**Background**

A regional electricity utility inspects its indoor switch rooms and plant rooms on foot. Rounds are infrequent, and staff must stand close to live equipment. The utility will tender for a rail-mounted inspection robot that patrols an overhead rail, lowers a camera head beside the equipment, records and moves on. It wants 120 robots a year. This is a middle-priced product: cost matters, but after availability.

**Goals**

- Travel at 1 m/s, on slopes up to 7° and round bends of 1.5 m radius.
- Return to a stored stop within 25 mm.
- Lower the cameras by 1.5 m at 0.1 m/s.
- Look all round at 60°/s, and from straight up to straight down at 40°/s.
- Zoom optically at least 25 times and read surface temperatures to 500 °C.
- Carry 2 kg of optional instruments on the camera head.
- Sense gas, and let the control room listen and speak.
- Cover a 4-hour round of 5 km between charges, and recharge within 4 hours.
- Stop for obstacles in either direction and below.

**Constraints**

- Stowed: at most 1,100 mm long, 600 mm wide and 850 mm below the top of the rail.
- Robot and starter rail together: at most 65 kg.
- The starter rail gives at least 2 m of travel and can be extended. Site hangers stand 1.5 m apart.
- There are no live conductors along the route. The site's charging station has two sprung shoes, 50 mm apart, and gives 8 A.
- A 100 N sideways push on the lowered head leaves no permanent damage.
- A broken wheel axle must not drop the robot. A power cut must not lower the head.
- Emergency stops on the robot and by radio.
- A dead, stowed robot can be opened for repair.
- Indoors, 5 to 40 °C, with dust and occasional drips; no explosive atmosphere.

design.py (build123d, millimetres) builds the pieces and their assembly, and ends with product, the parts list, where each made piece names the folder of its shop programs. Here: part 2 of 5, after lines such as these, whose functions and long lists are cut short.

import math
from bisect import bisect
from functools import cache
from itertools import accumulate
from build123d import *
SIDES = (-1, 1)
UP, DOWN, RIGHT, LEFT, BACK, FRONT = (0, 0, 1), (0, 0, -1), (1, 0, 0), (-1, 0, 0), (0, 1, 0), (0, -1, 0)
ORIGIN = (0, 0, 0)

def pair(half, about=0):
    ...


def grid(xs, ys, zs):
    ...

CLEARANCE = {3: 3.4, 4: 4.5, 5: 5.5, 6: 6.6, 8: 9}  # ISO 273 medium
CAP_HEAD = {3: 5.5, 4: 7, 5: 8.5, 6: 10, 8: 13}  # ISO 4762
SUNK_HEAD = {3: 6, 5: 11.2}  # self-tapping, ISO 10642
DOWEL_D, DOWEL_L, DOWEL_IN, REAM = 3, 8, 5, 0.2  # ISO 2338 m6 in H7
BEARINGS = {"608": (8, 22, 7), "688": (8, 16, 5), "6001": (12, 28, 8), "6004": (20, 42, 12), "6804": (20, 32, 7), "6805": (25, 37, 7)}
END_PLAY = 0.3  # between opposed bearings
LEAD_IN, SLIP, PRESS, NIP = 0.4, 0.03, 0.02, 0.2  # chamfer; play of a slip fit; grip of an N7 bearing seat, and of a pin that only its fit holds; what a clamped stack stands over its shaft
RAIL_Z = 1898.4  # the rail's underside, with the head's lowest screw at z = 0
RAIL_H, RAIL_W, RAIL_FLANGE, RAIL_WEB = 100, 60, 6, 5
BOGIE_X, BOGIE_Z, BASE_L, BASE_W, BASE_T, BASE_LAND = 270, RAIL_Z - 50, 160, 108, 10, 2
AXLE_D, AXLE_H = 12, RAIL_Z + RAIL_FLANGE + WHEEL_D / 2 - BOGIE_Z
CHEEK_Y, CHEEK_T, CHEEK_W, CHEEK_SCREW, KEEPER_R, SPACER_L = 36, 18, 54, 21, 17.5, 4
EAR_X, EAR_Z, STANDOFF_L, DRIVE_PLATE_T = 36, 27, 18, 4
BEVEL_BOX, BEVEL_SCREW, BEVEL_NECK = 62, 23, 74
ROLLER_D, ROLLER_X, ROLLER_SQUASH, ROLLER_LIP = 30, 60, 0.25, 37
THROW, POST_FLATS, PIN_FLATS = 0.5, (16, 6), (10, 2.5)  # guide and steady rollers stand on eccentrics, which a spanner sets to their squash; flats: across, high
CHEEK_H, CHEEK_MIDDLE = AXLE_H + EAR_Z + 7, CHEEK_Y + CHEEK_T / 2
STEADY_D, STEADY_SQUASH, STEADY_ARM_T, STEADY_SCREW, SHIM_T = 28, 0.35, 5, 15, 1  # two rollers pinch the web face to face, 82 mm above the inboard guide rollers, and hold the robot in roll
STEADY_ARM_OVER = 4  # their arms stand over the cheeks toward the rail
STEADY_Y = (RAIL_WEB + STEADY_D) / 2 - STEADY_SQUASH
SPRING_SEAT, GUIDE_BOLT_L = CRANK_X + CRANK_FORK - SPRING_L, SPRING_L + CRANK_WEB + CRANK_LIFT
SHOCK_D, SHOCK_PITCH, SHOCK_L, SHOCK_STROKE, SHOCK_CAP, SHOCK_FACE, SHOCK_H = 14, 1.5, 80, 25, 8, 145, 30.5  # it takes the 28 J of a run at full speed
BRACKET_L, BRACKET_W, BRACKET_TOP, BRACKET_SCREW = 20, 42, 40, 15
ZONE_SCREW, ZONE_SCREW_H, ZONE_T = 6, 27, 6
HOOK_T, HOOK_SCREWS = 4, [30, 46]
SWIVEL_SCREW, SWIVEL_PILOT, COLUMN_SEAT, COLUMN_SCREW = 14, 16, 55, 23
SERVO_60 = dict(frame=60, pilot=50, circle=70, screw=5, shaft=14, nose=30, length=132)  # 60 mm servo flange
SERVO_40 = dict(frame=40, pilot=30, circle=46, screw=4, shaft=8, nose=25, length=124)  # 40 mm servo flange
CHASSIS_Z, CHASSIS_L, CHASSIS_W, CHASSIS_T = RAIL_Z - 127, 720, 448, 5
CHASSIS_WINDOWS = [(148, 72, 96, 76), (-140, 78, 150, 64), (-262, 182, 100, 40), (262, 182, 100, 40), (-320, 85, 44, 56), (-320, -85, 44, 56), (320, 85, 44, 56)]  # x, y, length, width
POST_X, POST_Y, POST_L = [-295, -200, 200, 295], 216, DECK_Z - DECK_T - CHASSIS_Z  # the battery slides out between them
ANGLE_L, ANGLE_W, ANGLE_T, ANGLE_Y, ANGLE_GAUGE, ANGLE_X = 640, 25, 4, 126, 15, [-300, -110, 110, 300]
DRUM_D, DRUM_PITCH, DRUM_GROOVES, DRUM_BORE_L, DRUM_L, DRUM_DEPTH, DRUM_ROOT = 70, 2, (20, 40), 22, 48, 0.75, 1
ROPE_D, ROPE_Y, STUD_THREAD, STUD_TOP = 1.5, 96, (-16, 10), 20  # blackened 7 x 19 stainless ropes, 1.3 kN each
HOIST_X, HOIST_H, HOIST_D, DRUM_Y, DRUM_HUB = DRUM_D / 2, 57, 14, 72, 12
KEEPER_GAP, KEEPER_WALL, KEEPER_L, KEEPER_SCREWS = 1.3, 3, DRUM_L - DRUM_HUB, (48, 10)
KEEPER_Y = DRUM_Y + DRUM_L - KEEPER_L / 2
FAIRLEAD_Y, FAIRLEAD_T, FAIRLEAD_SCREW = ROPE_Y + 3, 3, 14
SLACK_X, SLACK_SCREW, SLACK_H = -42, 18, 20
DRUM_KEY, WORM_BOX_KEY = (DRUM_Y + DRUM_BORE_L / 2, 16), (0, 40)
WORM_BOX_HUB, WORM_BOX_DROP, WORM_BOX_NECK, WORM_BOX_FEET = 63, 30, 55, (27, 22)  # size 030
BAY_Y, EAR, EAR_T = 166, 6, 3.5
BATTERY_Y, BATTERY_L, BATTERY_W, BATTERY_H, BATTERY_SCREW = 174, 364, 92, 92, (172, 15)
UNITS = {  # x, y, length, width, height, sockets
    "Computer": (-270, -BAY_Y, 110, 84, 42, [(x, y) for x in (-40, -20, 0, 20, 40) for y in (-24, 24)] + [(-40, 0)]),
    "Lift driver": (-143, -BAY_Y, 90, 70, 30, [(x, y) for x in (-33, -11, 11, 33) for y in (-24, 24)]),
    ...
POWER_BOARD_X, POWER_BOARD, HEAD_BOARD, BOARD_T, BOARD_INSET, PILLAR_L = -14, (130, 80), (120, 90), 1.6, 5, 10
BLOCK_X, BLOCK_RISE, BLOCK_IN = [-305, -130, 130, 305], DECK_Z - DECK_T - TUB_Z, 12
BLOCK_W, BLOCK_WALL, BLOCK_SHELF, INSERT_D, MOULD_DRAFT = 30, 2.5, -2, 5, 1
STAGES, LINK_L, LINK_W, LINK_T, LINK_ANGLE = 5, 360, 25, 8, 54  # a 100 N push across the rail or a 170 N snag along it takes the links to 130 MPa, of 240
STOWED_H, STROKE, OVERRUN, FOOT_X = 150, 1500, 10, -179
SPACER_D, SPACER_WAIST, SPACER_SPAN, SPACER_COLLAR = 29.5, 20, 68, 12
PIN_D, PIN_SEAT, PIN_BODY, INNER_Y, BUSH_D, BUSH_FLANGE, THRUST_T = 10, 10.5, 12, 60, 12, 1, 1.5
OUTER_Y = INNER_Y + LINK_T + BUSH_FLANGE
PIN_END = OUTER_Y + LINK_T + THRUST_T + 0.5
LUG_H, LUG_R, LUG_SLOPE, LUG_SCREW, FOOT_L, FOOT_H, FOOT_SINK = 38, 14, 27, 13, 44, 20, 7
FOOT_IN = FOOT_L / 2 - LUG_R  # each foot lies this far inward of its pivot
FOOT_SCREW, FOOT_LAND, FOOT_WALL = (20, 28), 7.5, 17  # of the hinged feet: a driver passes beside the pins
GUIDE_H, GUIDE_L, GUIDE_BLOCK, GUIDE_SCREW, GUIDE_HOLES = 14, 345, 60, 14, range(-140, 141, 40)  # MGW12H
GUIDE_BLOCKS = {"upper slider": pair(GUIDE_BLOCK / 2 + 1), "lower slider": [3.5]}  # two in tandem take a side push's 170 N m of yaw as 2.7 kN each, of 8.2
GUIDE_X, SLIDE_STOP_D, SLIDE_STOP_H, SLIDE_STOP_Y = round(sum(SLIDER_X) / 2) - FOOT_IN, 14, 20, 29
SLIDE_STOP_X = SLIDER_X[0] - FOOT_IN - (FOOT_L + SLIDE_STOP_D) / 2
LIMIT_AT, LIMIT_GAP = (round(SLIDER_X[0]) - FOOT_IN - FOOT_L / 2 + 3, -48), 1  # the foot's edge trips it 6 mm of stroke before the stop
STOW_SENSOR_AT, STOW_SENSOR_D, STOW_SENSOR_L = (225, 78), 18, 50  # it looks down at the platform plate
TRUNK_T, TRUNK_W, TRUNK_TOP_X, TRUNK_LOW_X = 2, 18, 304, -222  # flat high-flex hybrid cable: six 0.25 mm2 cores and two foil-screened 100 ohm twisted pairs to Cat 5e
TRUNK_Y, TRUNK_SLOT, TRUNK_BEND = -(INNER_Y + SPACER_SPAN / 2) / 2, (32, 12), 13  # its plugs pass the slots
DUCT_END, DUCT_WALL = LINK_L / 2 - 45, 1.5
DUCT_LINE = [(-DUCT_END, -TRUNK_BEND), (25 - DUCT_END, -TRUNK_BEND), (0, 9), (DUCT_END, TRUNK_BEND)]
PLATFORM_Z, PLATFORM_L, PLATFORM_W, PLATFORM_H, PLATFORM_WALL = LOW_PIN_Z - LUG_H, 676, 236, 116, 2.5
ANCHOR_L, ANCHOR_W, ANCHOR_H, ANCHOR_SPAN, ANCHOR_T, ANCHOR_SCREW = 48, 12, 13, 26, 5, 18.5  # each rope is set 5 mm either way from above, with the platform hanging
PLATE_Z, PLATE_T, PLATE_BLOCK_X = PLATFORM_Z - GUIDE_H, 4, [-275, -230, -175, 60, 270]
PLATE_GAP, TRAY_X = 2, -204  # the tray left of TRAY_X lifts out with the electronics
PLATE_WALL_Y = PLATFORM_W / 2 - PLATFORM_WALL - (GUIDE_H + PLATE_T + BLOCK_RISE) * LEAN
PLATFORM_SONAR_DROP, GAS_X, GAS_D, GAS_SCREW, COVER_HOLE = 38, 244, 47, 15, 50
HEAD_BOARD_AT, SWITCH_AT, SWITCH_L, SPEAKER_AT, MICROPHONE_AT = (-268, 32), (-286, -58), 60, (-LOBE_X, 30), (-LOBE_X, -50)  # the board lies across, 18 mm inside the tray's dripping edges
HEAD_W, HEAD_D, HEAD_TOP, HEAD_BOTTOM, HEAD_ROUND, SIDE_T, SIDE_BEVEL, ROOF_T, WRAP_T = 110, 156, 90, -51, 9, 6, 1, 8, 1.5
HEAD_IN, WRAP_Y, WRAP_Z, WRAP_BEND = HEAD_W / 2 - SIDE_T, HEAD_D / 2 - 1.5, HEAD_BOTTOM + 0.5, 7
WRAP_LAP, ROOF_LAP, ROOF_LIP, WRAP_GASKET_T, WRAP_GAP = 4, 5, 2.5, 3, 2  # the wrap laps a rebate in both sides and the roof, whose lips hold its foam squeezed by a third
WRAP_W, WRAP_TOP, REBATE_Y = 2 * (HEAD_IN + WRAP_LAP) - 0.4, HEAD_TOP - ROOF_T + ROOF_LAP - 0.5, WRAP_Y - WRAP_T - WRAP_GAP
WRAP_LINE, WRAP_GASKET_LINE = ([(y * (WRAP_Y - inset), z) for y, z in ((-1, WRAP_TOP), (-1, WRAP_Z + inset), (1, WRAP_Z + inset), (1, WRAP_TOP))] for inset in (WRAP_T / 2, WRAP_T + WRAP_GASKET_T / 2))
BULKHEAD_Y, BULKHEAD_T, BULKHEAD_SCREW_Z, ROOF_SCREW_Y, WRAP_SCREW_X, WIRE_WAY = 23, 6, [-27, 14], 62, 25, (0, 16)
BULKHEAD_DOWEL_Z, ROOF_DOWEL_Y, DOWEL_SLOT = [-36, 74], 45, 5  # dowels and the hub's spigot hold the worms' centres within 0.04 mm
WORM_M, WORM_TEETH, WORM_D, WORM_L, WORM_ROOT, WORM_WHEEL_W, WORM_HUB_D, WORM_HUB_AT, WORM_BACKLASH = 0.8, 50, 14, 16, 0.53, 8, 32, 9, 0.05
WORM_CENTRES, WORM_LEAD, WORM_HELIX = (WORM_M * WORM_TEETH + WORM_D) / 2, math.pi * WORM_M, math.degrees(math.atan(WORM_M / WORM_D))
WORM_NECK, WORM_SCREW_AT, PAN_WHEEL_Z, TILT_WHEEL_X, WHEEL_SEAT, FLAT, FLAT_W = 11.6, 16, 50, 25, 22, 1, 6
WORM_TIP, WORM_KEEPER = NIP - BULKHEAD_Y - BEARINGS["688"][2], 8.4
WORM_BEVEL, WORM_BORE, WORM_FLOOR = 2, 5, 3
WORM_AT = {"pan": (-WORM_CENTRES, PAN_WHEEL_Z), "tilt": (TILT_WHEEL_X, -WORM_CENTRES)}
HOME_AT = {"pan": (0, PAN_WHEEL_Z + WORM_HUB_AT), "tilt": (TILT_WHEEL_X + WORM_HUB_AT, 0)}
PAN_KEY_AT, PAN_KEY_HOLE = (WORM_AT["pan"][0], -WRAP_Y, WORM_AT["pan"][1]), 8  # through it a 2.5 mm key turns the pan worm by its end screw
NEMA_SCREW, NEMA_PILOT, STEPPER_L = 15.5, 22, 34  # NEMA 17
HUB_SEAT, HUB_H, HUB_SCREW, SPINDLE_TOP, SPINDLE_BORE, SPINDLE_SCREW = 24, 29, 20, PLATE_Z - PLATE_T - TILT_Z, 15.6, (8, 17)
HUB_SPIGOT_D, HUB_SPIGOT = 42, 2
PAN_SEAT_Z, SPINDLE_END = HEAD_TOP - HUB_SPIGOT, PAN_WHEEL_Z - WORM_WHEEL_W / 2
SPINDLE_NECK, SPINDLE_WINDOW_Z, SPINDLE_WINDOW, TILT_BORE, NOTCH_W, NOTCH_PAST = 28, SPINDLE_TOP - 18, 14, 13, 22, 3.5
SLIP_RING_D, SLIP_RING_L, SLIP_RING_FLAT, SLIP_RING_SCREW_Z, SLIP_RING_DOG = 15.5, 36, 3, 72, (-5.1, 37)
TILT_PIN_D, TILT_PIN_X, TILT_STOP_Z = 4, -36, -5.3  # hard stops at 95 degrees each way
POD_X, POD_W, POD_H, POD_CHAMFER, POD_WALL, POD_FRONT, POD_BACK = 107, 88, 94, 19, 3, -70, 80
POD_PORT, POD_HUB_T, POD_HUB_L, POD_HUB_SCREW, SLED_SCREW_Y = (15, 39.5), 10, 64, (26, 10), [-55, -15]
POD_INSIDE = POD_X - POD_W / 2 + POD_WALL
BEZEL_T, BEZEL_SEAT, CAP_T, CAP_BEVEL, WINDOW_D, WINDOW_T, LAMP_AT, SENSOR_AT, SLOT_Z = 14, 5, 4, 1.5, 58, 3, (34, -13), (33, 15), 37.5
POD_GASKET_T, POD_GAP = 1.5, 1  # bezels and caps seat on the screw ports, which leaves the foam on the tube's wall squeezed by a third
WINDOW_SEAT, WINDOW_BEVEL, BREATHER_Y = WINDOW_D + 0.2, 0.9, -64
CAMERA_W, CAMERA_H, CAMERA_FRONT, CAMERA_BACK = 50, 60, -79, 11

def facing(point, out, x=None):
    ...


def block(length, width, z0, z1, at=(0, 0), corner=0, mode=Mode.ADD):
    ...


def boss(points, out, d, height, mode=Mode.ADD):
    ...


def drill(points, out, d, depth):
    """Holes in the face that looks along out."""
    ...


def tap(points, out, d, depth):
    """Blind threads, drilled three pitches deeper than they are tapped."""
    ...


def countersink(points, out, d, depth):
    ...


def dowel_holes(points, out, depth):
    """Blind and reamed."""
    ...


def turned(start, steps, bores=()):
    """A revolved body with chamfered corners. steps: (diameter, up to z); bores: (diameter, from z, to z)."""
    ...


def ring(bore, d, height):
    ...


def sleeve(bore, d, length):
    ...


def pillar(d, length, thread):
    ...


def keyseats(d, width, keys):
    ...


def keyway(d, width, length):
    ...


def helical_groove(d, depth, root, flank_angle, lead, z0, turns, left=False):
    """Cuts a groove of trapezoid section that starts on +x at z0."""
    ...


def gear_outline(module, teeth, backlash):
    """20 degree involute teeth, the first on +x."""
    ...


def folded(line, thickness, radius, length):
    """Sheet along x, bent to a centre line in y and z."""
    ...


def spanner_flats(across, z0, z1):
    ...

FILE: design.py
def make_steady_tyre():
    """95 Shore A, at its free size."""
    _, seat, width = BEARINGS["608"]
    return sleeve(seat + 0.1, STEADY_D, width)


def make_steady_arm():
    """On top of a cheek, y toward the rail."""
    reach, half, inner = CHEEK_MIDDLE - STEADY_Y, CHEEK_T / 2, CHEEK_T / 2 + STEADY_ARM_OVER
    with BuildPart() as arm:
        with BuildSketch() as outline:
            Polygon((-24, -half), (42, -half), (ROLLER_X + 10, reach - 7), (ROLLER_X + 10, reach + 9), (ROLLER_X - 10, reach + 9), (26, inner), (-24, inner), align=None)
            fillet(outline.vertices(), 4)
        extrude(amount=STEADY_ARM_T)
        drill([(ROLLER_X - THROW, reach, 0)], DOWN, 5.2, STEADY_ARM_T)
        countersink(grid(pair(STEADY_SCREW), 0, STEADY_ARM_T), UP, 5, STEADY_ARM_T)
    return arm.part


def make_front_steady_arm():
    return mirror(make_steady_arm(), Plane.YZ)


def steady_pin_blank():
    bore, _, width = BEARINGS["608"]
    with BuildPart() as pin:
        turned(NIP - SHIM_T, [(bore - SLIP, width), (12, width + PIN_FLATS[1])])
    return pin.part


def make_steady_pin():
    """An eccentric: it turns about its M5 screw."""
    width = BEARINGS["608"][2]
    with BuildPart() as pin:
        add(steady_pin_blank())
        spanner_flats(PIN_FLATS[0], width, width + PIN_FLATS[1])
        drill([(THROW, 0, -SHIM_T)], DOWN, 5, 20)
    return pin.part


def make_shock_bracket():
    with BuildPart() as bracket:
        block(BRACKET_L, BRACKET_W, BASE_LAND, BRACKET_TOP)
        drill([(BRACKET_L / 2, 0, SHOCK_H)], RIGHT, SHOCK_D, BRACKET_L)
        tap(grid(0, pair(BRACKET_SCREW), BASE_LAND), DOWN, 5, 10)
        tap(grid(pair(ZONE_SCREW), BRACKET_W / 2, ZONE_SCREW_H), BACK, 3, 7)
    return bracket.part


def make_guide_roller():
    """95 Shore A, at its free size. Its flange runs under the rail and keeps the bogie from lifting; its shoulder hangs on the bearing."""
    _, seat, width = BEARINGS["608"]
    with BuildPart() as roller:
        turned(-6.2, [(ROLLER_LIP, -1.5), (ROLLER_D, width + 3)], [(seat + 0.6, -6.2, 0), (seat + 0.1, 0, width), (seat - 3, width, width + 3)])
    return roller.part


def make_safety_hook():
    finger = RAIL_Z + RAIL_FLANGE + 4 - BOGIE_Z
    with BuildPart() as hook:
        with BuildSketch() as outline:
            Polygon((22, -13), (54, -13), (54, finger + 14), (12, finger + 14), (12, finger), (38, finger), (38, 12), (22, 3), align=None)
            fillet(outline.vertices(), 3)
        extrude(amount=HOOK_T)
        drill(grid(HOOK_SCREWS, -BASE_T / 2, 0), DOWN, CLEARANCE[5], HOOK_T)
    return hook.part


def make_drive_standoff():
    return sleeve(CLEARANCE[5], 10, STANDOFF_L)


def make_drive_plate():
    with BuildPart() as plate:
        block(2 * EAR_X + 16, 2 * EAR_Z + 16, 0, DRIVE_PLATE_T, corner=8)
        drill([ORIGIN], DOWN, 24, DRIVE_PLATE_T)
        drill(grid(pair(EAR_X), pair(EAR_Z), 0) + grid(pair(BEVEL_SCREW), pair(BEVEL_SCREW), 0), DOWN, CLEARANCE[5], DRIVE_PLATE_T)
    return plate.part


def make_swivel_pin():
    top = BOGIE_Z - BASE_T - CHASSIS_Z
    with BuildPart() as pin:
        turned(NIP, [(BEARINGS["6004"][0] - SLIP, COLUMN_SEAT), (26, top - 6), (52, top), (SWIVEL_PILOT - SLIP, top + 8)])
        tap([(0, 0, NIP)], DOWN, 8, 19)
        drill(grid(pair(SWIVEL_SCREW), pair(SWIVEL_SCREW), top), UP, 5, 6)
    return pin.part


def make_swivel_column():
    seat = BEARINGS["6004"][1]
    with BuildPart() as column:
        turned(0, [(78, 8), (seat + 8, COLUMN_SEAT + 4)], [(seat - PRESS, 0, COLUMN_SEAT), (seat - 6, COLUMN_SEAT, COLUMN_SEAT + 4)])
        drill(grid(pair(COLUMN_SCREW), pair(COLUMN_SCREW), 0), DOWN, 5, 8)
    return column.part


def make_swivel_spacer():
    _, seat, width = BEARINGS["6004"]
    return sleeve(seat - 6, seat - 0.2, COLUMN_SEAT - 2 * width)


def make_swivel_sleeve():
    bore, _, width = BEARINGS["6004"]
    return sleeve(bore + 0.2, 26, COLUMN_SEAT - 2 * width)


def make_swivel_cap():
    return sleeve(CLEARANCE[8], 26, 4)


# Chassis and hoist


def seat_holes(z, depth):
    """What a scissor seat needs of its plate: guide, stops and hinged foot."""
    drill(grid([GUIDE_X + k for k in GUIDE_HOLES], 0, z), UP, 4, depth)
    drill(grid(SLIDE_STOP_X, pair(SLIDE_STOP_Y), z), UP, CLEARANCE[5], depth)
    drill(foot_screws(FOOT_X + FOOT_IN, z), UP, 5, depth)


def board_holes(size, at, z):
    return grid(pair(size[0] / 2 - BOARD_INSET, at[0]), pair(size[1] / 2 - BOARD_INSET, at[1]), z)


def unit_holes(name, z):
    x, y, length, width, *_ = UNITS[name]
    return sorted({p for _, row, _ in grid(x, y, z) for p in grid(pair(length / 2 + EAR, x), pair(width / 2 - 20, row), z)})


def keeper_screws(z):
    return grid(HOIST_X + KEEPER_SCREWS[0], [k for y in pair(KEEPER_Y) for k in pair(KEEPER_SCREWS[1], y)], z)


def slack_screws(z):
    return grid(SLACK_X, [k for y in pair(FAIRLEAD_Y) for k in pair(SLACK_SCREW, y)], z)


def make_chassis():
    with BuildPart() as chassis:
        with BuildSketch():
            RectangleRounded(CHASSIS_L, CHASSIS_W, 50)
            with Locations(grid(0, pair(FAIRLEAD_Y), 0)):
                SlotOverall(34, 12, rotation=90, mode=Mode.SUBTRACT)
            with Locations((TRUNK_TOP_X, TRUNK_Y)):
                SlotOverall(*TRUNK_SLOT, rotation=90, mode=Mode.SUBTRACT)
            under_units = [(x, y - 8, length - 20, 36) for x, y, length, *_ in UNITS.values() if y == -BAY_Y] + [(0, BATTERY_Y + 6, BATTERY_L - 44, 48)]
            for x, y, length, width in CHASSIS_WINDOWS + under_units:
                with Locations((x, y)):
                    RectangleRounded(length, width, 10, mode=Mode.SUBTRACT)
        extrude(amount=-CHASSIS_T)
        seat_holes(0, CHASSIS_T)
        countersink(grid(pair(WORM_BOX_FEET[0], HOIST_X), pair(WORM_BOX_FEET[1]), -CHASSIS_T), DOWN, 5, CHASSIS_T)
        for x in pair(BOGIE_X):
            drill([(x, 0, 0)], UP, BEARINGS["6004"][1] - 6, CHASSIS_T)
            drill(grid(pair(COLUMN_SCREW, x), pair(COLUMN_SCREW), 0), UP, CLEARANCE[5], CHASSIS_T)
        drill(grid(POST_X, pair(POST_Y), 0) + grid(pair(BATTERY_SCREW[0]), pair(BATTERY_SCREW[1], BATTERY_Y), 0), UP, CLEARANCE[5], CHASSIS_T)
        drill(grid(ANGLE_X, pair(ANGLE_Y + ANGLE_GAUGE), 0), UP, 4, CHASSIS_T)
        drill([(*LIMIT_AT, 0)], UP, 8, CHASSIS_T)
        drill([(*STOW_SENSOR_AT, 0)], UP, STOW_SENSOR_D + 0.5, CHASSIS_T)
        drill([p for name in UNITS for p in unit_holes(name, 0)] + grid(pair(FAIRLEAD_SCREW), pair(FAIRLEAD_Y), 0), UP, 4, CHASSIS_T)
        drill(keeper_screws(0) + slack_screws(0), UP, 4, CHASSIS_T)
        drill(board_holes(POWER_BOARD, (POWER_BOARD_X, -BAY_Y), 0), UP, 3, CHASSIS_T)
    return chassis.part


def make_stiffener():
    with BuildPart() as angle:
        with BuildSketch(Plane.YZ):
            Rectangle(ANGLE_W, ANGLE_T, align=Align.MIN)
            Rectangle(ANGLE_T, ANGLE_W, align=Align.MIN)
        extrude(amount=ANGLE_L / 2, both=True)
        drill(grid(ANGLE_X, ANGLE_GAUGE, 0), DOWN, CLEARANCE[4], ANGLE_T)
    return angle.part


def make_rope_guide():
    with BuildPart() as guide:
        with BuildSketch():
            RectangleRounded(2 * FAIRLEAD_SCREW + 16, 40, 5)
            SlotOverall(28, 6, rotation=90, mode=Mode.SUBTRACT)  # the rope's stud passes
        extrude(amount=FAIRLEAD_T)
        drill(grid(pair(FAIRLEAD_SCREW), 0, 0), DOWN, CLEARANCE[4], FAIRLEAD_T)
    return guide.part


def make_deck_post():
    return pillar(12, POST_L, 5)


def make_rope_keeper():
    """It shrouds a drum by less than a rope's thickness, so that no turn can leave its groove. The drum's axis is z, y is up."""
    bore, foot = DRUM_D / 2 + KEEPER_GAP, KEEPER_SCREWS[0] + 8
    with BuildPart() as keeper:
        with BuildSketch():
            Circle(bore + KEEPER_WALL)
            with Locations((-10, -HOIST_H)):
                Rectangle(foot + 10, EAR_T, align=Align.MIN)
            with Locations(grid([-10, bore - KEEPER_WALL], -HOIST_H, 0)):
                Rectangle(KEEPER_WALL, HOIST_H, align=Align.MIN)
            Circle(bore, mode=Mode.SUBTRACT)
        extrude(amount=KEEPER_L / 2, both=True)
        block(10, 24, *pair(KEEPER_L / 2 - 2), (-DRUM_D / 2 - 1, -16), mode=Mode.SUBTRACT)  # the rope's way out, which also bares the drum's anchor hole
        drill(grid(KEEPER_SCREWS[0], -HOIST_H, pair(KEEPER_SCREWS[1])), FRONT, CLEARANCE[4], EAR_T)
    return keeper.part


def make_hoist_spacer():
    return sleeve(HOIST_D + 0.2, 20, DRUM_Y - WORM_BOX_HUB / 2)


def make_hoist_shaft():
    end = DRUM_Y + DRUM_BORE_L - NIP
    with BuildPart() as shaft:
        turned(-end, [(AXLE_D - SLIP, NIP - DRUM_Y), (HOIST_D - SLIP, DRUM_Y - NIP), (AXLE_D - SLIP, end)])
        for s in SIDES:
            tap([(0, 0, s * end)], (0, 0, s), 5, 11)
        keyseats(AXLE_D, 4, [(z, DRUM_KEY[1]) for z in pair(DRUM_KEY[0])])
        keyseats(HOIST_D, 5, [WORM_BOX_KEY])
    return shaft.part


def drum_blank():
    first, last = DRUM_GROOVES
    relief = DRUM_D - 2
    with BuildPart() as blank:
        turned(0, [(26, DRUM_HUB), (DRUM_D, first - 5), (relief, first), (DRUM_D, last), (relief, last + 6), (DRUM_D, DRUM_L)], [(AXLE_D, 0, DRUM_BORE_L), (DRUM_D - 12, DRUM_BORE_L, DRUM_L)])
    return blank.part


def drum(left):
    first, last = DRUM_GROOVES
    with BuildPart() as part:
        add(drum_blank())
        helical_groove(DRUM_D, DRUM_DEPTH, DRUM_ROOT, 20, DRUM_PITCH, first - DRUM_PITCH / 2, (last - first) // DRUM_PITCH + 1, left)
        keyway(AXLE_D, 4, DRUM_BORE_L)
        drill([(0, DRUM_D / 2, last + 3)], BACK, 5.3, 8)  # a ready-made rope goes through stud first, until its 8 mm swaged ball seats inside
    return part.part


def make_front_drum():
    """Both ropes leave on the -x side and wind inward from their anchors, so the front groove is left-handed."""
    return drum(left=True)


def make_rear_drum():
    return drum(left=False)


# Scissor


def link(hole):
    with BuildPart() as part:
        with BuildSketch():
            SlotCenterToCenter(LINK_L, LINK_W)
            with GridLocations(LINK_L / 2, 0, 3, 1):
                Circle(hole / 2, mode=Mode.SUBTRACT)
        extrude(amount=LINK_T)
    return part.part


def make_inner_link():
    return link(PIN_SEAT)


def make_outer_link():
    return link(BUSH_D)


def make_cross_pin():
    """The inner links are pressed up to its shoulders; the outer links turn on its ends, and shut them in."""
    journal, seat, step = PIN_D - 0.04, PIN_SEAT + 2 * PRESS, INNER_Y + LINK_T - NIP
    with BuildPart() as pin:
        turned(-PIN_END, [(journal, -step), (seat, -INNER_Y), (PIN_BODY, INNER_Y), (seat, step), (journal, PIN_END)])
        for s in SIDES:
            tap([(0, 0, s * PIN_END)], (0, 0, s), 6, 12)
    return pin.part


def make_centre_spacer():
    """The collars of all five meet as the hard stop, 2.5 mm below the stowed height."""
    end = SPACER_SPAN / 2
    with BuildPart() as spacer:
        turned(-end, [(SPACER_D, SPACER_COLLAR - end), (SPACER_WAIST, end - SPACER_COLLAR), (SPACER_D, end)], [(PIN_BODY + 0.1, -end, end)])
        drill([(SPACER_WAIST / 2, 0, 0)], RIGHT, 4, SPACER_WAIST / 2)
    return spacer.part


def lug(hole):
    """The pivot at the origin, its foot toward +y, its slope toward the middle of the scissor."""
    apex = -LUG_R / math.tan(math.radians(LUG_SLOPE / 2))
    with BuildPart() as part:
        with BuildSketch() as outline:
            Polygon((-LUG_R, LUG_H), (-LUG_R, apex), ((LUG_H - apex) * math.tan(math.radians(LUG_SLOPE)) - LUG_R, LUG_H), align=None)
            fillet(outline.vertices().group_by(Axis.Y)[0], LUG_R)
            fillet(outline.vertices().group_by(Axis.Y)[-1], 2)
            Circle(hole / 2, mode=Mode.SUBTRACT)
        extrude(amount=LINK_T)
        drill(grid(pair(LUG_SCREW, FOOT_IN), LUG_H - FOOT_H / 2, 0), DOWN, CLEARANCE[5], LINK_T)
    return part.part


def make_lug():
    return lug(PIN_SEAT)


def make_bushed_lug():
    return lug(BUSH_D)


def foot_screws(x, z):
    return grid(pair(FOOT_SCREW[0], x), pair(FOOT_SCREW[1]), z)


def slider_screws(name, x, z):
    return grid([k for at in GUIDE_BLOCKS[name] for k in pair(GUIDE_SCREW, x + at)], pair(GUIDE_SCREW), z)


def lug_threads(half, z):
    for s in SIDES:
        tap(grid(pair(LUG_SCREW), s * half, z), (0, s, 0), 5, 12)


def foot(half):
    """A hinged foot, as high as a slider on its guide."""
    height = GUIDE_H + FOOT_H
    with BuildPart() as part:
        block(2 * FOOT_SCREW[0] + 14, 2 * half, 0, FOOT_LAND)
        for y in pair(half - FOOT_WALL / 2):
            block(FOOT_L, FOOT_WALL, 0, height, (0, y))
        block(14, 2 * half - 10, FOOT_LAND, height, corner=6.5, mode=Mode.SUBTRACT)
        drill(foot_screws(0, 0), DOWN, CLEARANCE[5], FOOT_LAND)
        lug_threads(half, height - FOOT_H / 2)
    return part.part


def make_narrow_foot():
    return foot(INNER_Y)


def make_wide_foot():
    return foot(OUTER_Y)


def slider(name, half):
    screws = slider_screws(name, 0, FOOT_H)
    with BuildPart() as part:
        block(FOOT_L, 2 * half, 0, FOOT_H)
        if len(GUIDE_BLOCKS[name]) > 1:
            with BuildSketch() as cross:
                Rectangle(FOOT_L, 2 * half)
                RectangleRounded(2 * (screws[-1][0] + 6), 2 * (GUIDE_SCREW + 6), 4)
                fillet([v for v in cross.vertices() if abs(v.X) < FOOT_L / 2 + 1 and abs(v.Y) < half - 1], 6.5)
            extrude(amount=FOOT_H - FOOT_SINK)
        for s in SIDES:
            near, far = GUIDE_SCREW + 6, half - FOOT_WALL
            block(FOOT_L - 10, far - near, 4, FOOT_H, (0, s * (near + far) / 2), corner=6.5, mode=Mode.SUBTRACT)
        drill(screws, UP, CLEARANCE[3], FOOT_H)
        drill(screws, UP, 6.5, FOOT_SINK)
        lug_threads(half, FOOT_H / 2)
    return part.part

def make_upper_slider():
    return slider("upper slider", INNER_Y)


def make_lower_slider():
    return slider("lower slider", OUTER_Y)


def make_slide_stop():
    with BuildPart() as stop:
        turned(0, [(SLIDE_STOP_D, SLIDE_STOP_H)])
        tap([ORIGIN], DOWN, 5, 14)
    return stop.part


def make_cable_duct():
    """It snaps on a stage's centre pin and lower pin, and holds the flat cable under its lips."""
    floor, roof, inside = -TRUNK_T / 2, TRUNK_T / 2, TRUNK_W / 2 + 0.2
    clip = PIN_BODY / 2 + 0.1
    band = lambda line, low, high: [(x, y + low) for x, y in line] + [(x, y + high) for x, y in line[::-1]]
    with BuildPart() as duct:
        with BuildSketch():
            Polygon(*band(DUCT_LINE, floor - DUCT_WALL, roof + DUCT_WALL), align=None)
            Polygon(*band([(DUCT_END, TRUNK_BEND + floor - DUCT_WALL), (LINK_L / 2, clip + 0.5)], 0, DUCT_WALL), align=None)
            with Locations((0, clip)):
                Rectangle(4, DUCT_LINE[2][1] - clip - DUCT_WALL, align=(Align.CENTER, Align.MIN))
        extrude(amount=inside + DUCT_WALL, both=True)
        with BuildSketch():
            with Locations(grid([0, LINK_L / 2], 0, 0)):
                Circle(clip + DUCT_WALL)
                Circle(clip, mode=Mode.SUBTRACT)
                Polygon((-3.8, 0), (-7.8, -8), (7.8, -8), (3.8, 0), align=None, mode=Mode.SUBTRACT)
        extrude(amount=INNER_Y + TRUNK_Y - 0.5, both=True)
        with BuildSketch():
            Polygon(*band(DUCT_LINE, floor, roof), align=None)
        extrude(amount=inside, both=True, mode=Mode.SUBTRACT)
        with BuildSketch():
            Polygon(*band(DUCT_LINE, floor, roof + 2 * DUCT_WALL), align=None)
        extrude(amount=inside - 1, both=True, mode=Mode.SUBTRACT)
    return duct.part


def platform_blank(side):
    """The platform's top on one side of the tray's edge."""
    inside = PLATFORM_W - 2 * (PLATE_WALL_Y - PLATE_GAP)
    x0, x1 = sorted((TRAY_X + side / 2, side * (PLATFORM_L - inside) / 2))
    block(x1 - x0, PLATFORM_W - inside, -PLATE_T, 0, ((x0 + x1) / 2, 0), corner=3)
    drill(grid([x for x in PLATE_BLOCK_X if x0 < x < x1], pair(PLATE_WALL_Y - BLOCK_IN), 0), UP, CLEARANCE[5], PLATE_T)


def make_platform_plate():
    with BuildPart() as plate:
        platform_blank(1)
        seat_holes(0, PLATE_T)
        drill(grid(0, pair(ROPE_Y), 0), UP, CLEARANCE[6], PLATE_T)
        drill(grid(pair(ANCHOR_SCREW), pair(ROPE_Y), 0), UP, 4, PLATE_T)
        drill(grid(pair(SPINDLE_SCREW[0]), pair(SPINDLE_SCREW[1]), 0) + grid(GAS_X, pair(GAS_SCREW), 0), UP, CLEARANCE[4], PLATE_T)
    return plate.part


def make_rope_anchor():
    """A bridge: a spanner reaches the nut under it, which bears the load."""
    with BuildPart() as anchor:
        block(ANCHOR_L, ANCHOR_W, 0, ANCHOR_H, corner=3)
        block(ANCHOR_SPAN, ANCHOR_W, 0, ANCHOR_H - ANCHOR_T, mode=Mode.SUBTRACT)
        drill([ORIGIN], DOWN, CLEARANCE[5], ANCHOR_H)
        drill(grid(pair(ANCHOR_SCREW), 0, 0), DOWN, CLEARANCE[4], ANCHOR_H)
    return anchor.part


def head_board_holes(z):
    return board_holes(HEAD_BOARD[::-1], HEAD_BOARD_AT, z)


def make_board_tray():
    with BuildPart() as tray:
        platform_blank(-1)
        with BuildSketch(Plane((TRUNK_LOW_X, TRUNK_Y, 0))):
            SlotOverall(*TRUNK_SLOT, rotation=90)
        extrude(amount=-PLATE_T, mode=Mode.SUBTRACT)
        drill(head_board_holes(0), UP, 3, PLATE_T)
        drill(grid(pair(SWITCH_L / 2 + EAR, SWITCH_AT[0]), SWITCH_AT[1], 0), UP, 4, PLATE_T)
    return tray.part


# Head


def side_screws(z):
    """In the side plate's own plane: x along the head's depth, y up."""
    return grid(pair(ROOF_SCREW_Y), HEAD_TOP - ROOF_T / 2, z) + grid(pair(BULKHEAD_Y + BULKHEAD_T / 2), BULKHEAD_SCREW_Z, z)


def make_head_side():
    """Of each plate's two dowels, one stands in a reamed hole and the other in a slot that points at it."""
    _, seat, width = BEARINGS["6804"]
    plates, (lower, upper), roof, depth = pair(BULKHEAD_Y + BULKHEAD_T / 2), BULKHEAD_DOWEL_Z, HEAD_TOP - ROOF_T / 2, DOWEL_L - DOWEL_IN + 0.5
    with BuildPart() as side:
        for z, half, low, corner in ((WRAP_LAP, HEAD_D / 2, HEAD_BOTTOM, HEAD_ROUND), (0, REBATE_Y, WRAP_Z + WRAP_T + WRAP_GAP, WRAP_BEND - WRAP_GAP)):
            with BuildSketch(Plane.XY.offset(z)) as outline:
                with Locations((0, low)):
                    Rectangle(2 * half, HEAD_TOP - low, align=(Align.CENTER, Align.MIN))
                fillet(outline.vertices().group_by(Axis.Y)[0], corner)
            extrude(amount=SIDE_T - z)
        chamfer(side.edges().group_by(Axis.Z)[-1], SIDE_BEVEL)
        boss([ORIGIN], UP, seat + 8, 2 * SIDE_T)
        drill([ORIGIN], DOWN, seat - PRESS, width)
        drill([ORIGIN], DOWN, seat - 4, 2 * SIDE_T)
        drill(side_screws(SIDE_T), UP, CLEARANCE[3], SIDE_T)
        dowel_holes(grid(plates, lower, 0) + [(-ROOF_DOWEL_Y, roof, 0)], DOWN, depth)
        with BuildSketch():
            with Locations(grid(plates, upper, 0)):
                SlotOverall(DOWEL_SLOT, DOWEL_D + SLIP, rotation=90)
            with Locations((ROOF_DOWEL_Y, roof)):
                SlotOverall(DOWEL_SLOT, DOWEL_D + SLIP)
        extrude(amount=depth, mode=Mode.SUBTRACT)
    return side.part


def make_head_roof():
    with BuildPart() as roof:
        block(2 * HEAD_IN, HEAD_D, ROOF_LAP - ROOF_LIP - ROOF_T, 0)
        block(2 * HEAD_IN, 2 * WRAP_Y + 0.2, -ROOF_T, ROOF_LAP - ROOF_T, mode=Mode.SUBTRACT)
        block(2 * HEAD_IN, 2 * REBATE_Y, -ROOF_T, 0)
        for y in pair(52):
            block(70, 34, -ROOF_T, -3, (0, y), corner=7, mode=Mode.SUBTRACT)
        drill([ORIGIN], UP, BEARINGS["6805"][1] - 3, ROOF_T)
        drill([ORIGIN], UP, HUB_SPIGOT_D, HUB_SPIGOT)
        drill(grid(pair(HUB_SCREW), pair(HUB_SCREW), 0), UP, 3, ROOF_T)
        for s in SIDES:
            dowel_holes(grid(s * HEAD_IN, pair(ROOF_DOWEL_Y), -ROOF_T / 2), (s, 0, 0), DOWEL_IN)
            tap(grid(s * HEAD_IN, pair(ROOF_SCREW_Y), -ROOF_T / 2), (s, 0, 0), 3, 7)
    return roof.part


def bulkhead():
    """A plate across the head, from y = 0 back."""
    floor = WRAP_Z + WRAP_T
    block(2 * HEAD_IN, BULKHEAD_T, floor, HEAD_TOP - ROOF_T - 0.5, (0, BULKHEAD_T / 2))
    drill([(WIRE_WAY[0], 0, WIRE_WAY[1])], FRONT, 22, BULKHEAD_T)
    tap(grid(pair(WRAP_SCREW_X), BULKHEAD_T / 2, floor), DOWN, 3, 7.5)
    drill([(TILT_PIN_X, 0, TILT_STOP_Z)], FRONT, DOWEL_D - PRESS, BULKHEAD_T)
    for s in SIDES:
        dowel_holes(grid(s * HEAD_IN, BULKHEAD_T / 2, BULKHEAD_DOWEL_Z), (s, 0, 0), DOWEL_IN)
        tap(grid(s * HEAD_IN, BULKHEAD_T / 2, BULKHEAD_SCREW_Z), (s, 0, 0), 3, 7)


def make_motor_plate():
    with BuildPart() as plate:
        bulkhead()
        for x, z in WORM_AT.values():
            drill([(x, 0, z)], FRONT, NEMA_PILOT, BULKHEAD_T)
            drill(grid(pair(NEMA_SCREW, x), 0, pair(NEMA_SCREW, z)), FRONT, CLEARANCE[3], BULKHEAD_T)
    return plate.part


def worm_keepers(y):
    """Screws whose heads hold the worms' thrust bearings in their seats."""
    return [(x + k, y, z + k) for x, z in WORM_AT.values() for k in pair(WORM_KEEPER)]


def make_bearing_plate():
    _, seat, width = BEARINGS["688"]
    with BuildPart() as plate:
        bulkhead()
        drill([(x, BULKHEAD_T, z) for x, z in WORM_AT.values()], BACK, seat - PRESS / 2, width)
        drill(worm_keepers(0) + [(SLIP_RING_DOG[0], 0, SLIP_RING_DOG[1])], FRONT, 4, BULKHEAD_T)
        drill([(x, 0, z) for x, z in WORM_AT.values()], FRONT, seat - 3, BULKHEAD_T)
        drill([(x, 0, z) for x, z in HOME_AT.values()], FRONT, 5, BULKHEAD_T)
    return plate.part


def make_head_wrap():
    with BuildPart() as wrap:
        folded(WRAP_LINE, WRAP_T, WRAP_BEND, WRAP_W)
        drill(grid(pair(WRAP_SCREW_X), pair(BULKHEAD_Y + BULKHEAD_T / 2), WRAP_Z), DOWN, CLEARANCE[3], WRAP_T)
        drill([PAN_KEY_AT], FRONT, PAN_KEY_HOLE, WRAP_T)
    return wrap.part


def make_wrap_gasket():
    """One closed frame of self-adhesive closed-cell foam, with a rung across the floor."""
    with BuildPart() as gasket:
        folded(WRAP_GASKET_LINE, WRAP_GASKET_T, WRAP_BEND - WRAP_GASKET_T, WRAP_W)
        for y in pair(HEAD_D / 2 + 3):
            block(2 * HEAD_IN + 0.4, HEAD_D, HEAD_BOTTOM, HEAD_TOP - ROOF_T, (0, y), mode=Mode.SUBTRACT)
    return gasket.part


def make_pan_hub():
    seat = BEARINGS["6805"][1]
    with BuildPart() as hub:
        turned(NIP - HUB_SPIGOT, [(HUB_SPIGOT_D - SLIP, 0), (66, 4), (seat + 8, HUB_H)], [(seat - PRESS, -HUB_SPIGOT, HUB_SEAT), (seat - 2, HUB_SEAT, HUB_H)])
        drill(grid(pair(HUB_SCREW), pair(HUB_SCREW), 0), DOWN, CLEARANCE[3], 4)
    return hub.part


def make_pan_spacer():
    _, seat, width = BEARINGS["6805"]
    return sleeve(seat - 4, seat - 0.2, HUB_SEAT + HUB_SPIGOT - 2 * width)


def make_pan_spindle():
    """z as in the head."""
    bore, end = BEARINGS["6805"][0], SPINDLE_END
    with BuildPart() as spindle:
        turned(end, [(WHEEL_SEAT - SLIP, PAN_WHEEL_Z + WORM_HUB_AT + 5), (bore - SLIP, PAN_SEAT_Z - 1.3), (23.9, PAN_SEAT_Z),  # groove to DIN 471
                     (bore - SLIP, HEAD_TOP + HUB_SEAT), (SPINDLE_NECK, SPINDLE_TOP - 7), (47, SPINDLE_TOP)], [(SPINDLE_BORE, end, SPINDLE_TOP), (27, SPINDLE_TOP - 2, SPINDLE_TOP)])
        block(2 * FLAT, WHEEL_SEAT, *pair(FLAT_W / 2, PAN_WHEEL_Z + WORM_HUB_AT), (WHEEL_SEAT / 2, 0), mode=Mode.SUBTRACT)
        drill([(bore / 2, 0, SLIP_RING_SCREW_Z)], RIGHT, 3, bore / 2)
        drill([(-SPINDLE_NECK / 2, 0, SPINDLE_WINDOW_Z)], LEFT, SPINDLE_WINDOW, SPINDLE_NECK / 2)
        drill(grid(pair(SPINDLE_SCREW[0]), pair(SPINDLE_SCREW[1]), SPINDLE_TOP), UP, 4, 7)
    return spindle.part


def make_tilt_shaft():
    journal, end = BEARINGS["6804"][0], POD_INSIDE + POD_HUB_T
    with BuildPart() as shaft:
        turned(-end, [(journal - SLIP, END_PLAY / 2 - HEAD_IN), (WHEEL_SEAT - SLIP, HEAD_IN - END_PLAY / 2), (journal - SLIP, end)], [(TILT_BORE, -end, end)])
        block(2 * FLAT, WHEEL_SEAT, *pair(FLAT_W / 2, TILT_WHEEL_X + WORM_HUB_AT), (WHEEL_SEAT / 2, 0), mode=Mode.SUBTRACT)
        for z in pair(POD_INSIDE + POD_HUB_T / 2):
            block(journal, 2 * FLAT, *pair(FLAT_W / 2, z), (0, journal / 2), mode=Mode.SUBTRACT)
        block(WHEEL_SEAT, WHEEL_SEAT, *pair(NOTCH_W / 2), (NOTCH_PAST - WHEEL_SEAT / 2, 0), mode=Mode.SUBTRACT)  # it turns round the camera leads
        drill([(-WHEEL_SEAT / 2, 0, TILT_PIN_X)], LEFT, TILT_PIN_D - PRESS, WHEEL_SEAT / 2)
    return shaft.part


def worm_blank():
    """Both ends of the thread are bevelled to below its root, so that it runs out without a feather edge."""
    journal, end = BEARINGS["688"][0], BULKHEAD_Y - 2
    with BuildPart() as blank:
        Cylinder(WORM_D / 2 + WORM_M, WORM_L)
        chamfer(blank.edges().filter_by(GeomType.CIRCLE), WORM_BEVEL)
        drill([(0, 0, end)], UP, WORM_BORE, end - WORM_FLOOR)
        turned(WORM_TIP, [(journal - SLIP, -BULKHEAD_Y), (10.4, 0), (WORM_NECK, end)], [(WORM_BORE, WORM_FLOOR, end)])
        tap([(0, 0, WORM_TIP)], DOWN, 4, 9)
    return blank.part


def make_worm():
    with BuildPart() as worm:
        add(worm_blank())
        helical_groove(WORM_D + 2 * WORM_M, 2.25 * WORM_M, WORM_ROOT, 20, WORM_LEAD, -4 * WORM_LEAD, 8)
        drill([(WORM_NECK / 2, 0, WORM_SCREW_AT)], RIGHT, 3, WORM_NECK / 2)
    return worm.part


def worm_wheel_blank():
    with BuildPart() as blank:
        turned(-WORM_WHEEL_W / 2, [(WORM_M * (WORM_TEETH + 2), WORM_WHEEL_W / 2), (WORM_HUB_D, WORM_HUB_AT + 5)], [(WHEEL_SEAT, -WORM_WHEEL_W / 2, WORM_HUB_AT + 5)])
    return blank.part


def make_worm_wheel():
    twist = math.degrees(WORM_WHEEL_W / (WORM_D * WORM_TEETH))
    teeth = gear_outline(WORM_M, WORM_TEETH, WORM_BACKLASH)
    with BuildPart() as wheel:
        loft([Pos(0, 0, s * WORM_WHEEL_W / 2) * Rot(0, 0, s * twist) * teeth for s in SIDES], ruled=True)
        boss([ORIGIN], UP, WORM_HUB_D, WORM_HUB_AT + 5)
        drill([(0, 0, -WORM_WHEEL_W / 2)], DOWN, WHEEL_SEAT, 30)
        drill([(WORM_HUB_D / 2, 0, WORM_HUB_AT)], RIGHT, 4, 8)  # set screw
        drill([(-WORM_HUB_D / 2, 0, WORM_HUB_AT)], LEFT, 3, 8)  # home flag: tilt meets it at the lower end of its range, so the search runs one way
    return wheel.part


def pod_outline(inset=0):
    with BuildSketch() as outline:
        Rectangle(POD_W, POD_H)
        chamfer(outline.vertices(), POD_CHAMFER)
        fillet(outline.vertices(), 12)
        if inset:
            offset(amount=-inset)
    return outline.sketch


def pod_section():
    with BuildSketch() as room:
        add(pod_outline(POD_WALL))
        with Locations(grid(pair(POD_PORT[0]), pair(POD_PORT[1] + 4), 0)):
            SlotOverall(15, 7, rotation=90, mode=Mode.SUBTRACT)
    return pod_outline() - room.sketch


def pod_ports(z):
    return grid(pair(POD_PORT[0]), pair(POD_PORT[1]), z)


def pod(side):
    """The tilt axis passes through the origin; side is -1 for the left pod."""
    wall, inward = -side * POD_W / 2, (-side, 0, 0)
    with BuildPart() as part:
        extrude(Plane.XZ.offset(-POD_BACK) * pod_section(), POD_BACK - POD_FRONT, dir=FRONT)
        for y, out in ((POD_FRONT, FRONT), (POD_BACK, BACK)):
            tap(grid(pair(POD_PORT[0]), y, pair(POD_PORT[1])), out, 3, 9)
        drill([(wall, 0, 0)], inward, BEARINGS["6804"][0] + 0.5, POD_WALL)
        drill(grid(wall, pair(POD_HUB_SCREW[0]), pair(POD_HUB_SCREW[1])), inward, CLEARANCE[3], POD_WALL)
        drill(grid(0, SLED_SCREW_Y, -POD_H / 2), DOWN, CLEARANCE[3], POD_WALL)
        if side < 0:
            drill([(0, BREATHER_Y, -POD_H / 2)], DOWN, 4, POD_WALL)
    return part.part


def make_left_pod():
    return pod(-1)


def make_right_pod():
    return pod(1)


def make_pod_hub():
    with BuildPart() as hub:
        block(POD_HUB_L, 32, 0, POD_HUB_T, corner=4)
        drill([ORIGIN], DOWN, BEARINGS["6804"][0], POD_HUB_T)
        drill(grid(pair(POD_HUB_SCREW[0]), pair(POD_HUB_SCREW[1]), 0), DOWN, 3, POD_HUB_T)
        drill([(POD_HUB_L / 2, 0, POD_HUB_T / 2)], RIGHT, 5, POD_HUB_L / 2)
    return hub.part


def make_pod_gasket():
    """Self-adhesive closed-cell foam."""
    with BuildPart() as gasket:
        extrude(pod_outline() - pod_outline(POD_WALL), POD_GASKET_T)
    return gasket.part


def pod_lid(thickness):
    """A plate for a tube's end, rebated for the gasket."""
    extrude(pod_outline(POD_WALL + 0.3), POD_GAP)
    extrude(Pos(0, 0, POD_GAP) * pod_outline(), thickness - POD_GAP)


def bezel_blank(side):
    with BuildPart() as part:
        pod_lid(3)
        with BuildSketch(Plane.XY.offset(POD_GAP)):
            SlotOverall(POD_H - 1, POD_W - 2, rotation=90)
        extrude(amount=BEZEL_T - POD_GAP)
        drill([(0, 0, BEZEL_T)], UP, WINDOW_SEAT, WINDOW_T + 1)
        drill([(0, 0, BEZEL_T)], UP, WINDOW_D - 8, BEZEL_T)
        drill([(side * x, y, BEZEL_T) for x, y in [LAMP_AT] + [SENSOR_AT] * (side < 0)], UP, 8.1, BEZEL_T)
        with BuildSketch(Plane.XY.offset(BEZEL_T)):
            with Locations((0, SLOT_Z)):
                SlotOverall(17.2, 8.2)
        extrude(amount=-BEZEL_T, mode=Mode.SUBTRACT)
        drill(pod_ports(BEZEL_T), UP, CLEARANCE[3], BEZEL_T)
        drill(pod_ports(BEZEL_T), UP, 6, BEZEL_T - BEZEL_SEAT)
    return part.part


def bezel(side):
    with BuildPart() as part:
        add(bezel_blank(side))
        chamfer([e for e in part.edges().group_by(Axis.Z)[-1].filter_by(GeomType.CIRCLE) if abs(e.radius - WINDOW_D / 2) < 1], WINDOW_BEVEL)
    return part.part


def make_left_bezel():
    return bezel(-1)


def make_right_bezel():
    return bezel(1)


def pod_cap_blank():
    with BuildPart() as cap:
        pod_lid(CAP_T)
        drill(pod_ports(0), DOWN, CLEARANCE[3], CAP_T)
    return cap.part


def make_pod_cap():
    with BuildPart() as cap:
        add(pod_cap_blank())
        chamfer(cap.faces().sort_by(Axis.Z)[-1].outer_wire().edges(), CAP_BEVEL)
    return cap.part


def make_camera_sled():
    height = POD_H / 2 - POD_WALL - CAMERA_H / 2
    with BuildPart() as sled:
        block(21, 50, 0, height, (0, sum(SLED_SCREW_Y) / 2), corner=3)
        block(13, 26, 0, height, (0, sum(SLED_SCREW_Y) / 2), corner=3, mode=Mode.SUBTRACT)
        drill(grid(0, SLED_SCREW_Y, 0), DOWN, CLEARANCE[3], height)
    return sled.part


def board(size):
    with BuildPart() as part:
        block(*size, 0, BOARD_T)
        drill(board_holes(size, (0, 0), 0), DOWN, 3.2, BOARD_T)
    return part.part


def make_power_board():
    return board(POWER_BOARD)


def make_head_board():
    return board(HEAD_BOARD)




def hexagon(across, z0, z1, mode=Mode.ADD):
    with BuildSketch(Plane.XY.offset(z0)) as outline:
        RegularPolygon(across / 2, 6, major_radius=False)
    extrude(outline.sketch, z1 - z0, mode=mode)


def disc(d, height):
    with BuildPart() as part:
        boss([ORIGIN], UP, d, height)
    return part.part


def cap_screw(d, length):
    with BuildPart() as screw:
        boss([ORIGIN], UP, CAP_HEAD[d], d)
        boss([ORIGIN], DOWN, d, length)
        hexagon(0.8 * d, d / 2, d, Mode.SUBTRACT)
    return screw.part


def make_guide_bolt():
    """Shoulder screw to ISO 7379, its shoulder's foot at the origin."""
    with BuildPart() as screw:
        boss([ORIGIN], DOWN, 5, 9.5)
        boss([ORIGIN], UP, 6, GUIDE_BOLT_L)
        boss([(0, 0, GUIDE_BOLT_L)], UP, 10, 4.5)
        hexagon(3, GUIDE_BOLT_L + 2, GUIDE_BOLT_L + 4.5, Mode.SUBTRACT)
    return screw.part


def hexagon_screw(d, length, across):
    with BuildPart() as screw:
        hexagon(across, 0, 0.7 * d)
        boss([ORIGIN], DOWN, d, length)
    return screw.part


def button_screw(d, length, flange=0):
    rim = 0.2 * d if flange else 0.08 * d
    with BuildPart() as screw:
        with BuildSketch(Plane.XZ):
            with BuildLine():
                Polyline((0.4 * d, 0.55 * d), (0, 0.55 * d), (0, -length), (d / 2, -length), (d / 2, 0), (0.95 * d, 0), (0.95 * d, rim))
                RadiusArc((0.95 * d, rim), (0.4 * d, 0.55 * d), -1.1 * d)
            make_face()
        revolve(axis=Axis.Z)
        if flange:
            boss([ORIGIN], UP, flange, rim)
        hexagon(0.6 * d, 0.2 * d, d, Mode.SUBTRACT)
    return screw.part


def flange_screw(d, length):
    return button_screw(d, length, {4: 9.4, 5: 11.8, 6: 13.6}[d])


def tapping_screw(d, length):
    with BuildPart() as screw:
        with BuildSketch(Plane.XZ):
            Polygon((0, -length), (0.3, -length), (d / 2, 2.3 - length), (d / 2, 0), (2.75, 0), (2.75, 1.4), (1.8, 2.4), (0, 2.4), align=None)
        revolve(axis=Axis.Z)
    return screw.part


def sunk_screw(d, length, point=0):
    with BuildPart() as screw:
        with BuildSketch(Plane.XZ):
            Polygon((0, -length), (0.1 if point else 0.4 * d, -length), (d / 2, (point or 0.1 * d) - length), (d / 2, (d - SUNK_HEAD[d]) / 2), (SUNK_HEAD[d] / 2, 0), (0, 0), align=None)
        revolve(axis=Axis.Z)
        hexagon(0.6 * d, -0.4 * d, 0, Mode.SUBTRACT)
    return screw.part


def make_circlip():
    with BuildPart() as clip:
        add(ring(23.9, 28.6, 1.2))
        block(10, 5, 0, 2, (13, 0), mode=Mode.SUBTRACT)
    return clip.part


def set_screw(d, length):
    with BuildPart() as screw:
        boss([ORIGIN], DOWN, d, length)
        hexagon(d / 2, -d / 2, 0, Mode.SUBTRACT)
    return screw.part


def nut(d, across, height):
    with BuildPart() as part:
        hexagon(across, 0, height)
        drill([ORIGIN], DOWN, d, height)
    return part.part


def key(width, length):
    with BuildPart() as part:
        with BuildSketch():
            SlotOverall(length, width)
        extrude(amount=width)
    return part.part


def inner_ring(name):
    bore, d, width = BEARINGS[name]
    return ring(bore, bore + 0.32 * (d - bore), width)


def outer_ring(name):
    bore, d, width = BEARINGS[name]
    return ring(bore + 0.32 * (d - bore) + 0.1, d, width)


def make_insert():
    """At the size of its hole, without the knurl that melts into the plastic."""
    with BuildPart() as insert:
        boss([ORIGIN], DOWN, INSERT_D, 8)
        drill([ORIGIN], UP, 4, 8)
    return insert.part


def make_pivot_bush():
    with BuildPart() as bush:
        boss([ORIGIN], UP, BUSH_D + 0.04, LINK_T)
        boss([ORIGIN], DOWN, 18, BUSH_FLANGE - 0.05)
        drill([(0, 0, LINK_T)], UP, PIN_D, LINK_T + BUSH_FLANGE)
    return bush.part


def cable_bush(d, bore, panel=0):
    """With a panel, its lip springs out behind it."""
    with BuildPart() as bush:
        boss([ORIGIN], DOWN, d + 0.4, panel + 1.5 if panel else 7)
        boss([ORIGIN], UP, d + 4, 1.5)
        if panel:
            boss([(0, 0, -panel)], DOWN, d + 1.6, 1.5)
        drill([(0, 0, 1.5)], UP, bore, 10)
    return bush.part


def make_wrap_plug():
    """It closes the key's hole in the head's cover, and its lip springs out behind."""
    with BuildPart() as plug:
        boss([ORIGIN], DOWN, PAN_KEY_HOLE + 0.4, WRAP_T + 1.5)
        boss([ORIGIN], UP, PAN_KEY_HOLE + 4, 1.5)
        boss([(0, 0, -WRAP_T)], DOWN, PAN_KEY_HOLE + 1.6, 1.5)
    return plug.part


def flat_cable_bush(panel):
    """Split, and closed round the cable before it is pushed into its slot."""
    with BuildPart() as bush:
        for z, height, over in ((0, 1.5, 4), (0, -panel, 0.4), (-panel, -1.5, 1.6)):
            with BuildSketch(Plane.XY.offset(z)):
                SlotOverall(TRUNK_SLOT[0] + over, TRUNK_SLOT[1] + over, rotation=90)
            extrude(amount=height)
        block(TRUNK_T, TRUNK_W, -panel - 2, 2, mode=Mode.SUBTRACT)
    return bush.part


def make_board_pillar():
    with BuildPart() as part:
        hexagon(5.5, 0, PILLAR_L)
        boss([ORIGIN], DOWN, 3, 4)
        drill([(0, 0, PILLAR_L)], UP, 3, 7)
    return part.part


def servo_screws(size, z):
    return grid(pair(size["circle"] / math.sqrt(8)), pair(size["circle"] / math.sqrt(8)), z)


def servo(size):
    """Flange, stator, brake and encoder; the shaft points to +z, the sockets to +x."""
    frame, length = size["frame"], size["length"]
    with BuildPart() as motor:
        block(frame, frame, -0.55 * length, 0, corner=4)
        block(frame - 2, frame - 2, -0.82 * length, -0.55 * length, corner=4)
        boss([ORIGIN], DOWN, frame - 6, length)
        boss([ORIGIN], UP, size["pilot"] - SLIP, 3)
        for x, y, _ in grid(pair(frame / 2), pair(frame / 2), 0):
            block(frame / 4 + 7, frame / 4 + 7, -length, -8, (x, y), corner=4, mode=Mode.SUBTRACT)
        drill(servo_screws(size, 0), UP, CLEARANCE[size["screw"]], 8)
        boss(grid(0, 0, [-0.7 * length, -0.91 * length]), RIGHT, 14, frame / 2 + 10)
        drill([(0, 0, 3)], UP, size["shaft"] + 0.1, 0.9 * length)
        drill([(0, 0, -12)], UP, frame / 2 + 1, 0.4 * length)
    return motor.part


def servo_rotor(size):
    with BuildPart() as rotor:
        boss([(0, 0, size["nose"])], DOWN, size["shaft"], size["nose"] + 0.85 * size["length"])
        boss([(0, 0, -12.1)], DOWN, size["frame"] / 2, 0.4 * size["length"] - 0.2)
        block(3, 3, 5, size["nose"], (size["shaft"] / 2, 0))
    return rotor.part


def servo_seat(size, point, out):
    """Pilot recess and tapped holes of a gearbox's motor flange."""
    drill([point], out, size["pilot"], 4)
    drill([tuple(facing(point, out).from_local_coords(p)) for p in servo_screws(size, 0)], out, size["screw"], 10)


def gearbox_input(size, d, length):
    """The keyed hollow shaft that takes the motor's, in the motor's coordinates."""
    with BuildPart() as shaft:
        boss([(0, 0, 4.5)], UP, d, length - 4.5)
        drill([ORIGIN], DOWN, size["shaft"], size["nose"])
        block(3, 3, 0, size["nose"], (size["shaft"] / 2, 0), mode=Mode.SUBTRACT)
    return shaft.part


def make_travel_gearbox():
    flange = (-BEVEL_NECK, 0, BEVEL_BOX / 2)
    with BuildPart() as case:
        block(BEVEL_BOX, BEVEL_BOX, 0, BEVEL_BOX, corner=4)
        boss([flange], RIGHT, 56, 30)
        boss([flange], RIGHT, 42, BEVEL_NECK)
        block(12, 60, *pair(30, BEVEL_BOX / 2), (6 - BEVEL_NECK, 0))
        servo_seat(SERVO_60, flange, LEFT)
        drill([flange], LEFT, 19.1, BEVEL_NECK)
        drill([ORIGIN], DOWN, 20.1, BEVEL_BOX)
        drill([(0, 0, 10)], DOWN, 40, 10)
        drill(grid(pair(BEVEL_SCREW), pair(BEVEL_SCREW), 0), DOWN, 5, 10)
    return case.part


def make_travel_output():
    with BuildPart() as shaft:
        boss([ORIGIN], UP, 20, BEVEL_BOX)
        boss([(0, 0, 10.1)], UP, 38, 9.8)
        drill([ORIGIN], DOWN, AXLE_D, BEVEL_BOX)
        keyway(AXLE_D, 4, BEVEL_BOX)
    return shaft.part


def make_lift_gearbox():
    flange = (-WORM_BOX_NECK, -WORM_BOX_DROP, 0)
    with BuildPart() as case:
        block(80, HOIST_H + 40, -28, 28, (0, 20 - HOIST_H / 2), corner=6)
        boss([(0, 0, -30)], UP, 55, 60)
        block(16, 44, -22, 22, (8 - WORM_BOX_NECK, -WORM_BOX_DROP))
        servo_seat(SERVO_40, flange, LEFT)
        drill([flange], LEFT, 14.1, WORM_BOX_NECK + 30)
        drill([(0, 0, 30)], UP, 25.1, 60)
        drill([(0, 0, 8.1)], UP, 48, 16.2)
        drill(grid(pair(WORM_BOX_FEET[0]), -HOIST_H, pair(WORM_BOX_FEET[1])), FRONT, 5, 13)
    return case.part


def make_lift_output():
    with BuildPart() as shaft:
        boss([ORIGIN], UP, 25, WORM_BOX_HUB)
        boss([(0, 0, WORM_BOX_HUB / 2 - 8)], UP, 45.9, 16)
        drill([ORIGIN], DOWN, HOIST_D, WORM_BOX_HUB)
        keyway(HOIST_D, 5, WORM_BOX_HUB)
    return shaft.part


def make_slack_switch():
    """The taut rope, on the z axis, holds its sprung roller in."""
    roller = (-4 - ROPE_D / 2, 0, 13)
    with BuildPart() as switch:
        block(24, 2 * (SLACK_SCREW + EAR), 0, EAR_T, (SLACK_X, 0), corner=3)
        block(24, 24, EAR_T, SLACK_H, (SLACK_X, 0), corner=3)
        boss([roller], LEFT, 6, 30)
        boss([Vector(roller) + Vector(0, 13, 0)], FRONT, 8, 26)
        drill(grid(SLACK_X, pair(SLACK_SCREW), 0), DOWN, CLEARANCE[4], EAR_T)
    return switch.part


def make_shock_absorber():
    """At rest, its cap's face at the origin; drawn as one piece."""
    with BuildPart() as shock:
        turned(-SHOCK_L - SHOCK_STROKE - SHOCK_CAP, [(SHOCK_D, -SHOCK_STROKE - SHOCK_CAP), (5, -SHOCK_CAP), (18, 0)])
    return shock.part


def make_zone_switch():
    with BuildPart() as switch:
        block(26, 18, 0, ZONE_T, (0, BRACKET_TOP - ZONE_SCREW_H - 9), corner=2)
        drill(grid(pair(ZONE_SCREW), 0, 0), DOWN, CLEARANCE[3], ZONE_T)
    return switch.part


def make_slip_ring():
    with BuildPart() as case:
        boss([ORIGIN], UP, SLIP_RING_D, SLIP_RING_L)
        boss([ORIGIN], DOWN, 21, 1.5)
        drill([(0, 0, -1.5)], DOWN, 11.1, SLIP_RING_L - 2)
    return case.part


def make_slip_ring_rotor():
    with BuildPart() as rotor:
        boss([(0, 0, -12)], UP, 11, SLIP_RING_L + 8.4)
        block(4, 11, -12, -3, (-SLIP_RING_FLAT - 2, 0), mode=Mode.SUBTRACT)
    return rotor.part


def make_breather():
    with BuildPart() as vent:
        hexagon(7, 0, 2)
        boss([ORIGIN], UP, 5, 5)
        boss([ORIGIN], DOWN, 4, POD_WALL - 0.2)
    return vent.part


def make_guide_rail():
    with BuildPart() as guide:
        block(GUIDE_L, 24, 0, 8.5)
        for y in pair(12):
            block(GUIDE_L, 2, 5, 7, (0, y), mode=Mode.SUBTRACT)
        drill(grid(GUIDE_HOLES, 0, 8.5), UP, 4.5, 8.5)
        drill(grid(GUIDE_HOLES, 0, 8.5), UP, 8, 4.5)
    return guide.part


def make_guide_block():
    with BuildPart() as part:
        block(GUIDE_BLOCK, 40, 3.4, GUIDE_H)
        block(GUIDE_BLOCK, 24.1, 0, 8.55, mode=Mode.SUBTRACT)
        for y in pair(12):
            block(GUIDE_BLOCK, 1.9, 5.05, 6.95, (0, y))
        drill(grid(pair(GUIDE_SCREW), pair(GUIDE_SCREW), GUIDE_H), UP, 3, 4)
    return part.part

def make_rope_stud():
    with BuildPart() as stud:
        boss([(0, 0, STUD_THREAD[0])], UP, 5, STUD_THREAD[1] - STUD_THREAD[0])
        boss([ORIGIN], UP, 4, STUD_TOP)
    return stud.part
